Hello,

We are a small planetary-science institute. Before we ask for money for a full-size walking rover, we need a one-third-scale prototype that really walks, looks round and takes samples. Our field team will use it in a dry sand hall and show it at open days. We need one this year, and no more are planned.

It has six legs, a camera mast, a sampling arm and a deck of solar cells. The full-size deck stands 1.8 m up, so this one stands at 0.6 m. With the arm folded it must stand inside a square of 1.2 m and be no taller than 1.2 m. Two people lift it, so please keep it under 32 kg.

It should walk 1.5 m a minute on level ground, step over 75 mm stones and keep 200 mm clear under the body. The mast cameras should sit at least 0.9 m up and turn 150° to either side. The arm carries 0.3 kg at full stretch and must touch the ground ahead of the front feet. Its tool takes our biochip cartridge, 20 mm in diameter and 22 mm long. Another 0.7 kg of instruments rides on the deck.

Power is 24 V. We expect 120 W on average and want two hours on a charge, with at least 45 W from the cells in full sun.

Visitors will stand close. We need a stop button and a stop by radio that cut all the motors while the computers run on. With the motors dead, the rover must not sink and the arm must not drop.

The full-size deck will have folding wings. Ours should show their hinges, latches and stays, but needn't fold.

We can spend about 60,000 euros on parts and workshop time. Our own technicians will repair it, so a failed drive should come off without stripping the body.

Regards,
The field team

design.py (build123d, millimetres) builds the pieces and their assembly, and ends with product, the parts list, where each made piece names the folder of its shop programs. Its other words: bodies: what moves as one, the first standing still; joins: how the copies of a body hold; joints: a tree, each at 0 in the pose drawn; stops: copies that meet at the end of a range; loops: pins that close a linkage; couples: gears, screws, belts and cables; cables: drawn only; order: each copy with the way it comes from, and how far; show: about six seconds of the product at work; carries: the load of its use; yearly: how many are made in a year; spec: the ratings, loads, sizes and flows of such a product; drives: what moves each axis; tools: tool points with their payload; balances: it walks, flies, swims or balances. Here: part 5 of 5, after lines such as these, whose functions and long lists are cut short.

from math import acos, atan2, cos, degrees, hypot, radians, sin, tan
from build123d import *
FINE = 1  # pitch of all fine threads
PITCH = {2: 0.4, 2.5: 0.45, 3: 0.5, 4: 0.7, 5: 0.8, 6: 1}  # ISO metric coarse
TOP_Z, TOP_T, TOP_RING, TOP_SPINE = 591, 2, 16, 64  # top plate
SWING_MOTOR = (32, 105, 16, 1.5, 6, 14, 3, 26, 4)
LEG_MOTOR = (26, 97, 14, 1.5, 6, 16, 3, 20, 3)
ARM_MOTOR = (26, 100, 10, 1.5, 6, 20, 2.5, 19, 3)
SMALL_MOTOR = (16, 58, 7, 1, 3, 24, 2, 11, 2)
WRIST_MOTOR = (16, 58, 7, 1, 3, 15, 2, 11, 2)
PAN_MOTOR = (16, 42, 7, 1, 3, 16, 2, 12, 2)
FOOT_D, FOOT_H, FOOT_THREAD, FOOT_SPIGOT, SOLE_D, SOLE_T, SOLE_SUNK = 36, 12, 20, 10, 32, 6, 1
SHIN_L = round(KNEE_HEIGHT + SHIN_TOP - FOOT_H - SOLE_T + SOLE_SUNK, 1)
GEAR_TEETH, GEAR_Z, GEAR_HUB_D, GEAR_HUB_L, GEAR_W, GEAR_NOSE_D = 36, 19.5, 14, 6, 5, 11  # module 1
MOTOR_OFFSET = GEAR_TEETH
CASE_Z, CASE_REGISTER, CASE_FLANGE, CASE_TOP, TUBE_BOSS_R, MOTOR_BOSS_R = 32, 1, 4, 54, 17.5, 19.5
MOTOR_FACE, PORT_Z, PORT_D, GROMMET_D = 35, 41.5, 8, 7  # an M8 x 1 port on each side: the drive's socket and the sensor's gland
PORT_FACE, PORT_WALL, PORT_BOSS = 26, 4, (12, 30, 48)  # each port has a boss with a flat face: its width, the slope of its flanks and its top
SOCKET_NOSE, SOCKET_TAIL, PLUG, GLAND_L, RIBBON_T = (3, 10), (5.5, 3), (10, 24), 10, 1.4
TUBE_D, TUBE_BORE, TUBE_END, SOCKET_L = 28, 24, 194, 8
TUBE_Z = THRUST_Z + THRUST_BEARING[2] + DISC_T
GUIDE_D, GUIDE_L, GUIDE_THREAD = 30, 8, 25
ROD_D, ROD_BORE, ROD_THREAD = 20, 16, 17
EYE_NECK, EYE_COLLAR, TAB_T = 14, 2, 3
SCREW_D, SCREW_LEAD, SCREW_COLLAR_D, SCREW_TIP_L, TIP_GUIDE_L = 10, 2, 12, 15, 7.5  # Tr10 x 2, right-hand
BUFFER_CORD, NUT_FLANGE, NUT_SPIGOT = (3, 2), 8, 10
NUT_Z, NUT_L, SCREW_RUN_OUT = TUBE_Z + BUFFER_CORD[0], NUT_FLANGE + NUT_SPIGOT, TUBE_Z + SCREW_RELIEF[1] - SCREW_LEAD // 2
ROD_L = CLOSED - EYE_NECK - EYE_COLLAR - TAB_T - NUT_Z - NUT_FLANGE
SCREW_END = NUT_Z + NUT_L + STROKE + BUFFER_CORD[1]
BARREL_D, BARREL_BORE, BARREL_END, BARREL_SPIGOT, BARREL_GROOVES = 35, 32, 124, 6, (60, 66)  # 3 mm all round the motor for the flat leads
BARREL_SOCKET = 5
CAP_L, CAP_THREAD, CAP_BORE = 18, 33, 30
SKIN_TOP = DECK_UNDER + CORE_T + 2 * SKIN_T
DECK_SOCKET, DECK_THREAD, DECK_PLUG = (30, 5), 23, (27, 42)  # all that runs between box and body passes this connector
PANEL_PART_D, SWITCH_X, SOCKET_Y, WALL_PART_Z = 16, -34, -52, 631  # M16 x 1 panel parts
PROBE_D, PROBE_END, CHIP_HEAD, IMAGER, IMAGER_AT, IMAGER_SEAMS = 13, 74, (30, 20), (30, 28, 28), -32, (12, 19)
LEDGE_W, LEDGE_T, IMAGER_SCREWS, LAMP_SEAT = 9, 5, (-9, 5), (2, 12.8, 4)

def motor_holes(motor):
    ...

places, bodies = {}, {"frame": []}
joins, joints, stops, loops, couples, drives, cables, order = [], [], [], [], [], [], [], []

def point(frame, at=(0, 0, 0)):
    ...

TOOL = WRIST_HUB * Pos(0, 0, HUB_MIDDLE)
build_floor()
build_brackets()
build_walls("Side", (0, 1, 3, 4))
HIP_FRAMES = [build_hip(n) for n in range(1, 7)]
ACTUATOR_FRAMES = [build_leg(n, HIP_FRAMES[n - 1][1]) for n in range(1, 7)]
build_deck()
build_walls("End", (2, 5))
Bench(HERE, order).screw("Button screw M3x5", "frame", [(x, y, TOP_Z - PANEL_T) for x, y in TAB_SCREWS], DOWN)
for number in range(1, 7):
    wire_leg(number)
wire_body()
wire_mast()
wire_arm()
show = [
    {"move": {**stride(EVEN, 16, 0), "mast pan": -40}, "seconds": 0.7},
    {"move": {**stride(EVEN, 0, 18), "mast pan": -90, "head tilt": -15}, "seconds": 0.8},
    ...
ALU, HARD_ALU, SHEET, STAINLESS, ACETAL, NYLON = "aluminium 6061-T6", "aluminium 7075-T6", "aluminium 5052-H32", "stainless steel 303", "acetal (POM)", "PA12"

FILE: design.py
SILVER, SATIN, COPPER, BLUE, BLACK, WHITE = "aluminium", "#b9b2a2 anodised aluminium", "#a85a28 anodised aluminium", "#1560d0 anodised aluminium", "#161618 anodised aluminium", "white paint"


def made(folder, material, finish, *threads):
    return {"folder": folder, "material": material, "finish": finish, **({"threads": list(threads)} if threads else {})}


def bought(name, material, finish, grams, *threads):
    return {"bought": name, "material": material, "finish": finish, "grams": grams, **({"threads": list(threads)} if threads else {})}


def male(d, pitch, start, end, x=0, y=0):
    return {"male": True, "d": d, "pitch": pitch, "from": [x, y, start], "to": [x, y, end]}


def female(*sizes):
    return {**male(*sizes), "male": False}


def port_thread(side):
    return {**female(PORT_D, FINE, 0, 0), "from": [MOTOR_OFFSET, side * PORT_FACE, PORT_Z], "to": [MOTOR_OFFSET, side * (PORT_FACE - PORT_WALL), PORT_Z]}


def motor_threads(motor):
    return [female(motor[6], PITCH[motor[6]], 0, -2 * motor[6], x, y) for x, y in motor_holes(motor)]


product = {
    "name": "Six-legged Mars rover, one-third-scale model",
    "yearly": 1,
    "pieces": {
        "Gear case": made("gear_case", ALU, COPPER, female(TUBE_D, FINE, CASE_TOP, TUBE_Z - 0.3), female(BARREL_D, FINE, CASE_TOP, CASE_TOP - BARREL_SOCKET, MOTOR_OFFSET), port_thread(1), port_thread(-1)),
        "Gear cover": made("gear_cover", ALU, COPPER),
        "Spur gear": made("spur_gear", HARD_ALU, "#4a4c48 anodised aluminium"),
        "Lead screw": made("lead_screw", STAINLESS, "stainless steel", male(6, 1, SCREW_END + 1.5, SCREW_END + SCREW_TIP_L), male(6, 1, GEAR_Z - 3, GEAR_Z + 0.5)),
        "Bearing disc": made("bearing_disc", ALU, SILVER),
        "Drive nut": made("drive_nut", ACETAL, "white plastic", male(ROD_THREAD, FINE, NUT_FLANGE + 2, NUT_L)),
        "Tip guide": made("tip_guide", ACETAL, "white plastic"),
        "Outer tube": made("outer_tube", ALU, COPPER, male(TUBE_D, FINE, 0, SOCKET_L + 1), female(GUIDE_THREAD, FINE, TUBE_END - TUBE_Z, TUBE_END - TUBE_Z - SOCKET_L - 1)),
        "Rod guide": made("rod_guide", ACETAL, "black plastic", male(GUIDE_THREAD, FINE, -SOCKET_L, -2)),
        "Rod": made("rod", ALU, SILVER, female(ROD_THREAD, FINE, 0, NUT_SPIGOT + 1), female(ROD_THREAD, FINE, ROD_L, ROD_L - NUT_SPIGOT - 1)),
        "Rod eye": made("rod_eye", ALU, BLACK, male(ROD_THREAD, FINE, -EYE_NECK - EYE_COLLAR - 2, -EYE_NECK - EYE_COLLAR - TAB_T - 9)),
        "Sensor tab": made("sensor_tab", SHEET, SILVER),
        "Sensor clamp": made("sensor_clamp", ALU, BLACK),
        "Motor barrel": made("motor_barrel", ALU, COPPER, male(BARREL_D, FINE, -BARREL_SOCKET, 1.5), female(CAP_THREAD, FINE, BARREL_END - CASE_TOP, BARREL_END - CASE_TOP - BARREL_SPIGOT - 1)),
        "Barrel cap": made("barrel_cap", ALU, SILVER, male(CAP_THREAD, FINE, -BARREL_SPIGOT, -2)),
        "Hip bracket": made("hip_bracket", ALU, BLACK),
        "Column": made("column", ALU, SILVER),
        "Hip housing": made("hip_housing", ALU, BLACK),
        "Hip post": made("hip_post", ALU, SATIN),
        "Upper yoke": made("upper_yoke", ALU, BLACK),
        "Lower yoke": made("lower_yoke", ALU, SATIN),
        "Thigh root": made("thigh_root", ALU, SILVER),
        "Thigh tube": made("thigh_tube", ALU, SILVER),
        "Knee fork": made("knee_fork", ALU, SILVER),
        "Knee collar": made("knee_collar", ALU, BLUE),
        "Lower collar": made("lower_collar", ALU, BLUE),
        "Swing sector": made("swing_sector", "steel C45", "blackened steel"),
        "Swing pinion": made("swing_pinion", "alloy steel 42CrMo4", "blackened steel"),
        "Hip pin": made("hip_pin", STAINLESS, "stainless steel"),
        "Fork pin": made("fork_pin", STAINLESS, "stainless steel"),
        "Shin": made("shin", ALU, SATIN, female(FOOT_THREAD, FINE, -SHIN_L, FOOT_SPIGOT + 1 - SHIN_L)),
        "Foot": made("foot", ALU, SATIN, male(FOOT_THREAD, FINE, 2, FOOT_SPIGOT)),
        "Sole": made("sole", "rubber NR", "black rubber"),
        "Leg gearmotor": bought("DC motor 24 V 25 W with 19:1 planetary gearbox and encoder on a flat lead, 26 mm", "steel", "steel", 190, *motor_threads(LEG_MOTOR)),
        "Leg gearmotor shaft": bought("DC motor 24 V 25 W with 19:1 planetary gearbox and encoder on a flat lead, 26 mm", "steel", "steel", 4),
        "Swing gearmotor": bought("DC motor 24 V 10 W with 700:1 planetary gearbox and encoder, 32 mm", "steel", "steel", 290, *motor_threads(SWING_MOTOR)),
        "Swing gearmotor shaft": bought("DC motor 24 V 10 W with 700:1 planetary gearbox and encoder, 32 mm", "steel", "steel", 4),
        "Screw bearing outer ring": bought("double-row angular contact ball bearing 30/8-2RS, 8 x 22 x 11", "steel", "steel", 14),
        "Screw bearing inner ring": bought("double-row angular contact ball bearing 30/8-2RS, 8 x 22 x 11", "steel", "steel", 4),
        "Stroke sensor": bought("linear potentiometer 10k, 13 mm pen type, 110 mm stroke", "aluminium", "aluminium", 28),
        "Stroke sensor rod": bought("linear potentiometer 10k, 13 mm pen type, 110 mm stroke", "stainless steel", "stainless steel", 10, male(3, 0.5, 0, TAB_T + 0.5)),
        "Eye bush": bought("flanged steel-backed PTFE plain bearing 8 x 10 x 5.5, 140 MPa; bore 8.00 to 8.05 once pressed into H7", "steel", "bronze", 1.7),
        "Hip bush": bought("flanged steel-backed PTFE plain bearing 8 x 10 x 7.5, 140 MPa; bore 8.00 to 8.05 once pressed into H7", "steel", "bronze", 2.1),
        "Post bush": bought("flanged polymer plain bearing 22 x 25 x 15.5; bore 22 E10 (+0.04 to +0.12) once pressed into H7", "PA6", "dark grey plastic", 3),
        "Arm bush": bought("polymer plain bearing 30 x 32 x 16; bore 30 E10 once pressed into H7", "PA6", "dark grey plastic", 2.3),
        "Wrist bush": bought("polymer plain bearing 20 x 22 x 16; bore 20 E10 once pressed into H7", "PA6", "dark grey plastic", 1.5),
        "Cable grip": bought("split rubber strain-relief grommet for 4.5 mm cable and a 7 mm hole", "rubber", "black rubber", 0.3),
        "Floor grip": bought("split rubber strain-relief grommet for 4.5 mm cable and a 12 mm hole", "rubber", "black rubber", 1),
        "Drive socket": bought("M8 panel socket with a potted 200 mm pigtail, 8 poles, keyed, 30 V 2 A peak", "brass", "nickel", 6, male(PORT_D, FINE, 0, -PORT_WALL), male(PORT_D, FINE, *SOCKET_NOSE)),
        "Drive plug": bought("M8 moulded cable plug, 8 poles, keyed, 30 V 2 A peak", "TPU", "black plastic", 4, female(PORT_D, FINE, 0, SOCKET_NOSE[1] - SOCKET_NOSE[0] - 1)),
        "Sensor gland": bought("cable gland M8 x 1 for 2.5 mm cable", "PA6", "black plastic", 1, male(PORT_D, FINE, 0, -PORT_WALL)),
        "Lead plug": bought("wire-to-wire crimp connector, mated pair, 8 poles, keyed, 1.5 mm pitch, 2 A", "PA6", "white plastic", 0.8),
        "Deck socket": bought("M23 bulkhead socket, keyed, 26 poles and 4 power poles of 8 A", "PA6", "black plastic", 22, male(DECK_THREAD, FINE, TOP_Z - SKIN_TOP - 1, TOP_Z - SKIN_TOP - 9)),
        "Deck plug": bought("M23 cable plug with strain relief, keyed, 26 poles and 4 power poles of 8 A", "PA6", "black plastic", 30, female(DECK_THREAD, FINE, 0, 7)),
        "Pinion steady": made("pinion_steady", "phosphor bronze", "bronze"),
        "Nut pin": {"bought": "ISO2338 2x4"},
        "Collar pin": {"bought": "ISO2338 3x6"},
        "Stop pin": {"bought": "ISO2338 4x12"},
        "Stop arm": {"bought": "ISO2338 4x20"},
        "Clinch nut": {"bought": "CLINCH M3"},
        "Threaded insert": {"bought": "INSERT M3x6"},
        "Grommet": bought("split rubber grommet for a 7 mm hole", "rubber", "black rubber", 0.3),
        "Rear buffer": {"bought": "ORING 16x3"},
        "Front buffer": {"bought": "ORING 10x2"},
        "Wiper": {"bought": "ORING 19.5x1.5"},
        "Motor screw M3": {"bought": "ISO10642 M3x8"},
        "Motor screw M2.5": {"bought": "ISO10642 M2.5x6"},
        "Motor screw M2": {"bought": "ISO10642 M2x6"},
        "Set screw M3": {"bought": "ISO4026 M3x4"},
        "Screw lock nut": {"bought": "ISO4035 M6"},
        "Pin nut": bought("DIN 6927 M6 all-metal lock nut with flange", "steel", "zinc steel", 3.3, female(6, 1, 0, 7)),
        "Yoke pin": {"bought": "ISO2338 5x28"},
        "Tube pin": {"bought": "ISO2338 3x28"},
        "Lug pin": {"bought": "ISO2338 3x16"},
        "Plug pin": {"bought": "ISO2338 3x24"},
        "Floor plate": made("floor_plate", SHEET, SILVER),
        "Top plate": made("top_plate", SHEET, BLACK),
        "Side panel": made("side_panel", SHEET, SILVER),
        "End panel": made("end_panel", SHEET, SILVER),
        "Side foil": made("side_foil", "PET", "gold"),
        "End foil": made("end_foil", "PET", "gold"),
        "Battery strap": made("battery_strap", SHEET, SILVER),
        "Chafe strip": made("chafe_strip", "ABS", "#3a2c20 plastic"),
        "Card cage": made("card_cage", NYLON, "white plastic"),
        "Board keeper": made("board_keeper", ACETAL, "white plastic"),
        "Deck skin": made("deck_skin", SHEET, WHITE),
        "Deck core": made("deck_core", "foam", "black plastic"),  # rigid structural foam of 60 kg/m3
        "Deck insert": made("deck_insert", ALU, SILVER),
        "Pod insert": made("pod_insert", ALU, SILVER),
        "Aerial plate": made("aerial_plate", SHEET, SILVER),
        "Latch rod": made("latch_rod", ALU, SILVER),
        "Stay rod": made("stay_rod", ALU, SILVER),
        "Trim rod": made("trim_rod", ALU, SILVER),
        "Rod clip": made("rod_clip", NYLON, WHITE),
        "Hinge bar": made("hinge_bar", NYLON, WHITE),
        "Hinge knuckle": made("hinge_knuckle", NYLON, WHITE),
        "Hinge drum": made("hinge_drum", ALU, "#4a4c48 anodised aluminium"),
        "Latch sleeve": made("latch_sleeve", ALU, "#b8ab6c anodised aluminium"),
        "Wing stop": made("wing_stop", NYLON, WHITE),
        "Equipment box": made("equipment_box", SHEET, "#b8ab6c anodised aluminium"),
        "Pillar": made("pillar", ALU, SILVER),
        "Aerial post": made("aerial_post", ALU, SILVER),
        "Dish": made("dish", ALU, SILVER),
        "Dish stand": made("dish_stand", NYLON, "light grey paint"),
        "Near pod": made("near_pod", NYLON, WHITE),
        "Far pod": made("far_pod", NYLON, WHITE),
        "Pod cap": made("pod_cap", NYLON, "black paint"),
        "Mast plate": made("mast_plate", SHEET, SILVER),
        "Mast spindle": made("mast_spindle", HARD_ALU, SILVER),
        "Pan pinion": made("pan_pinion", "brass C360", "brass"),
        "Small can": made("small_can", ALU, WHITE),
        "Arm can": made("arm_can", ALU, WHITE),
        "Mast tube": made("mast_tube", ALU, WHITE),
        "Head shell": made("head_shell", NYLON, WHITE),
        "Camera lobe": made("camera_lobe", NYLON, WHITE),
        "Lobe cap": made("lobe_cap", NYLON, WHITE),
        "Tilt hub": made("tilt_hub", ALU, SILVER),
        "Shoulder stand": made("shoulder_stand", ALU, SILVER),
        "Upper arm": made("upper_arm", ALU, WHITE),
        "Forearm": made("forearm", ALU, "light grey paint"),
        "Chip housing": made("chip_housing", ALU, SILVER),
        "Arm tray": made("arm_tray", SHEET, SILVER),
        "Cable post": made("cable_post", ALU, SILVER),
        "Drive board": made("drive_board", "FR4", "green plastic"),
        "Mast base": made("mast_base", ALU, SILVER),
        "Mast lid": made("mast_lid", ALU, SILVER),
        "Elbow eye": made("elbow_eye", ALU, SILVER),
        "Wrist eye": made("wrist_eye", ALU, BLACK),
        "Arm hub": made("arm_hub", HARD_ALU, SILVER),
        "Hub jaw": made("hub_jaw", "alloy steel 42CrMo4", "zinc steel"),
        "Tool carrier": made("tool_carrier", ALU, BLACK),
        "Tube end": made("tube_end", ALU, SILVER),
        "Probe shaft": made("probe_shaft", ALU, BLACK),
        "Arm gearmotor": bought("DC motor 24 V 6 W with 1526:1 planetary gearbox, power-off brake and multi-turn absolute encoder, 26 mm", "steel", "steel", 225, *motor_threads(ARM_MOTOR)),
        "Arm gearmotor shaft": bought("DC motor 24 V 6 W with 1526:1 planetary gearbox, power-off brake and multi-turn absolute encoder, 26 mm", "steel", "steel", 5),
        "Pan gearmotor": bought("DC motor 24 V 2 W with 157:1 planetary gearbox and encoder, 16 mm", "steel", "steel", 36, *motor_threads(PAN_MOTOR)),
        "Pan gearmotor shaft": bought("DC motor 24 V 2 W with 157:1 planetary gearbox and encoder, 16 mm", "steel", "steel", 1),
        "Small gearmotor": bought("DC motor 24 V 2 W with 560:1 planetary gearbox and encoder, 16 mm", "steel", "steel", 52, *motor_threads(SMALL_MOTOR)),
        "Small gearmotor shaft": bought("DC motor 24 V 2 W with 560:1 planetary gearbox and encoder, 16 mm", "steel", "steel", 1.2),
        "Wrist gearmotor": bought("DC motor 24 V 2 W with 560:1 planetary gearbox and encoder, 16 mm, short shaft", "steel", "steel", 52, *motor_threads(WRIST_MOTOR)),
        "Wrist gearmotor shaft": bought("DC motor 24 V 2 W with 560:1 planetary gearbox and encoder, 16 mm, short shaft", "steel", "steel", 1),
        "Pan bearing outer ring": {"bought": "BEARING 6804"},
        "Pan bearing inner ring": {"bought": "BEARING 6804"},
        "Small bearing outer ring": {"bought": "BEARING 6802"},
        "Small bearing inner ring": {"bought": "BEARING 6802"},
        "Centre cells": bought("solar laminate, 38 mm cells, 30 V 30 W", "PET", "#3550b4 plastic", 260),
        "Rear near cells": bought("solar laminate, 38 mm cells, 30 V 6 W, rear near wing", "PET", "#3550b4 plastic", 55),
        "Rear far cells": bought("solar laminate, 38 mm cells, 30 V 6 W, rear far wing", "PET", "#3550b4 plastic", 55),
        "Front near cells": bought("solar laminate, 38 mm cells, 30 V 6 W, front near wing", "PET", "#3550b4 plastic", 55),
        "Front far cells": bought("solar laminate, 38 mm cells, 30 V 6 W, front far wing", "PET", "#3550b4 plastic", 55),
        "Battery": bought("lithium-ion battery pack 24 V 12.5 Ah, 30 A, with protection board, thermistor and charge controller", "ABS", "blue plastic", 1690),
        "Computer": bought("single-board computer in a flanged case, 5 V 10 W, with CAN, video inputs and tilt sensor", "aluminium", "black paint", 170),
        "Converter": bought("DC-DC converter 24 V to 5 V 5 A and 12 V 2 A", "aluminium", "aluminium", 55),
        "Contactor": bought("contactor 24 V coil, 40 A", "PA6", "black plastic", 70),
        "Fuse box": bought("split-bus fuse box 24 V, 30 A main fuse, three live ways (5 A, 7.5 A, 3 A) and eight switched 5 A ways", "PA6", "black plastic", 75),
        "Radio": bought("radio modem 12 V 2 W with stop relay", "aluminium", "aluminium", 55),
        "Whip aerial": bought("UHF whip aerial, M6 stud", "rubber", "black plastic", 20, male(6, 1, 0, -8)),
        "Stub aerial": bought("2.4 GHz stub aerial, M6 stud", "ABS", "black plastic", 8, male(6, 1, 0, -7)),
        "Stop button": bought("latching emergency stop button 24 V 3 A, two contacts, 16 mm", "PA6", "#8a3a14 plastic", 20, male(PANEL_PART_D, FINE, 0, -12)),
        "Main switch": bought("latching push switch 24 V 5 A, 16 mm", "PA6", "black plastic", 10, male(PANEL_PART_D, FINE, 0, -12)),
        "Charging socket": bought("charging socket 29 V 5 A with cap, 16 mm", "PA6", "#6a4a1a plastic", 18, male(PANEL_PART_D, FINE, 0, -12)),
        "Sun sensor": bought("sun sensor 5 V", "ABS", "black plastic", 22),
        "Navigation aerial": bought("satellite navigation receiver 5 V, 26 mm", "ABS", "black plastic", 6),
        "Patch aerial": bought("X-band patch aerial, 61 mm", "ABS", "white plastic", 16),
        "Camera": bought("bullet camera 12 V 1 W, 17 mm", "glass", "#14242c plastic", 10),
        "Wide camera": bought("wide-angle camera 12 V 2 W with dark window, 49 mm", "glass", "black plastic", 45),
        "Biochip": bought("biochip sensor cartridge 5 V", "ABS", "#301418 plastic", 10),
        "Imager": bought("close-up camera 12 V 1 W", "ABS", "white plastic", 25, *(female(3, 0.5, 0, 6, x, (IMAGER[1] - LEDGE_W) / 2) for x in IMAGER_SCREWS)),
        "Lamp": bought("LED spot lamp 12 V 0.5 W", "aluminium", "grey paint", 5),
        "Bumper": bought("self-adhesive rubber bumper 20 x 12", "rubber", "black rubber", 4),
        "Mast band": {"bought": "ORING 34x2.5"},
        "Arm band": {"bought": "ORING 24x2"},
        "Panel nut": {"bought": "ISO4035 M16x1"},
        "Set screw M2.5x6": {"bought": "ISO4026 M2.5x6"},
        "Chip screw": {"bought": "ISO4026 M3x4"},  # with a nylon tip, 4 mm long in all
        "Button screw M3x10": {"bought": "ISO7380 M3x10"},
        "Button screw M3x5": {"bought": "ISO7380 M3x5"},
        "Button screw M3x6": {"bought": "ISO7380 M3x6"},
        "Button screw M4x10": {"bought": "ISO7380 M4x10"},
        "Button screw M4x16": {"bought": "ISO7380 M4x16"},
        "Button screw M4x20": {"bought": "ISO7380 M4x20"},
        "Button screw M5x20": {"bought": "ISO7380 M5x20"},
        "Button screw M6x16": {"bought": "ISO7380 M6x16"},
        "Button screw M6x30": {"bought": "ISO7380 M6x30"},
        "Cap screw M2x6": {"bought": "ISO4762 M2x6"},
        "Cap screw M3x10": {"bought": "ISO4762 M3x10"},
        "Cap screw M3x16": {"bought": "ISO4762 M3x16"},
        "Cap screw M4x12": {"bought": "ISO4762 M4x12"},
        "Cap screw M4x16": {"bought": "ISO4762 M4x16"},
        "Cap screw M4x25": {"bought": "ISO4762 M4x25"},
        "Cap screw M6x16": {"bought": "ISO4762 M6x16"},
        "Sunk screw M3x25": {"bought": "ISO10642 M3x25"},
        "Sunk screw M3x6": {"bought": "ISO10642 M3x6"},
        "Tapping screw 2.9x13": {"bought": "TAPPING 2.9x13"},
        "Tapping screw 2.9x16": {"bought": "TAPPING 2.9x16"},
        "Tapping screw 2.9x9.5": {"bought": "TAPPING 2.9x9.5"},
    },
    "bodies": bodies,
    # Every metal thread that has no lock nut or pin takes medium threadlocker, save the cartridge's set screw; the joins don't list it
    "joins": joins,
    # The strokes give 28 degrees down to 23 up at the hip, and 18 in to 35 out at the knee as it stands; each runs from buffer to buffer wherever the other is.
    # The arm reaches the ground from the stance; the controller steers it round mast, box and front wall.
    "joints": joints,
    "stops": stops,
    "loops": loops,
    "couples": couples,
    # Position: lift and knee read their stroke sensors, shoulder and elbow their absolute encoders; swing, pan, tilt and wrist creep to their stops once after
    # switching on, with the current set low, and keep their counts through a stop. A foot's touch and load are read from the current of its lift motor.
    # Without power the lead screws lock themselves, and the brakes of shoulder and elbow close.
    "drives": drives,
    "tools": [{"on": "Biochip-1", "at": point(TOOL, (PROBE_END + 30, 0, 0)), "payload_kg": 0.3}],
    "balances": True,
    # Rails: 24 V 30 A from the battery through the main fuse to the fuse box's live bus. From there through the contactor to its switched bus, one 5 A way a board
    # (a leg takes 2 + 2 + 0.65 A at most, all boards 29.5 A); and through a live 5 A way and the main switch to the converter and the stop loop. From the converter
    # 12 V 2 A (cameras, lamp, radio, and the boards' logic along the bus cable) and 5 V 5 A (computer, sensors), handed on by the computer.
    # 30 V 1.8 A from the cells through a 3 A fuse, and 29 V 5 A from the socket through a 7.5 A fuse, go to the battery's charge controller.
    # Stop: main switch, stop button (a contact in each lead), the radio's relay, the contactor's coil. It cuts all drives and brakes; computer, boards and encoders run on. No fans.
    # Boards, on one CAN bus, with three bridges each: one for each leg (swing, lift and knee motors, with their encoders and stroke sensors, one cable a drive),
    # one for the mast (pan, tilt) and one for the arm (shoulder, elbow, wrist, and the two brakes on its brake output). Each bridge measures its current in a shunt and chops
    # at its own motor's peak: lift and knee 2 A, swing 0.65 A, shoulder and elbow 0.4 A, pan, tilt and wrist 0.2 A.
    # Cameras of head and pods, sun sensor, navigation receiver and radio are cabled to the computer; imager, lamp and biochip too; the three aerials to the radio.
    # Each actuator unplugs at its gear case, and the equipment box under the deck. Grommets are split and laid round their cables, which lift out of the walls' slots.
    # The keyed plugs on boards and units are not drawn, and where one cable serves several units it is drawn from one to the next
    "cables": cables,
    "order": order,
    "show": show,
    "carries": [{"on": ["Equipment box-1"], "newtons": 7}],  # instruments, besides those on the arm
    "spec": {"grams": 25000, "volts": 24, "watts": 120, "run_hours": 2},
}
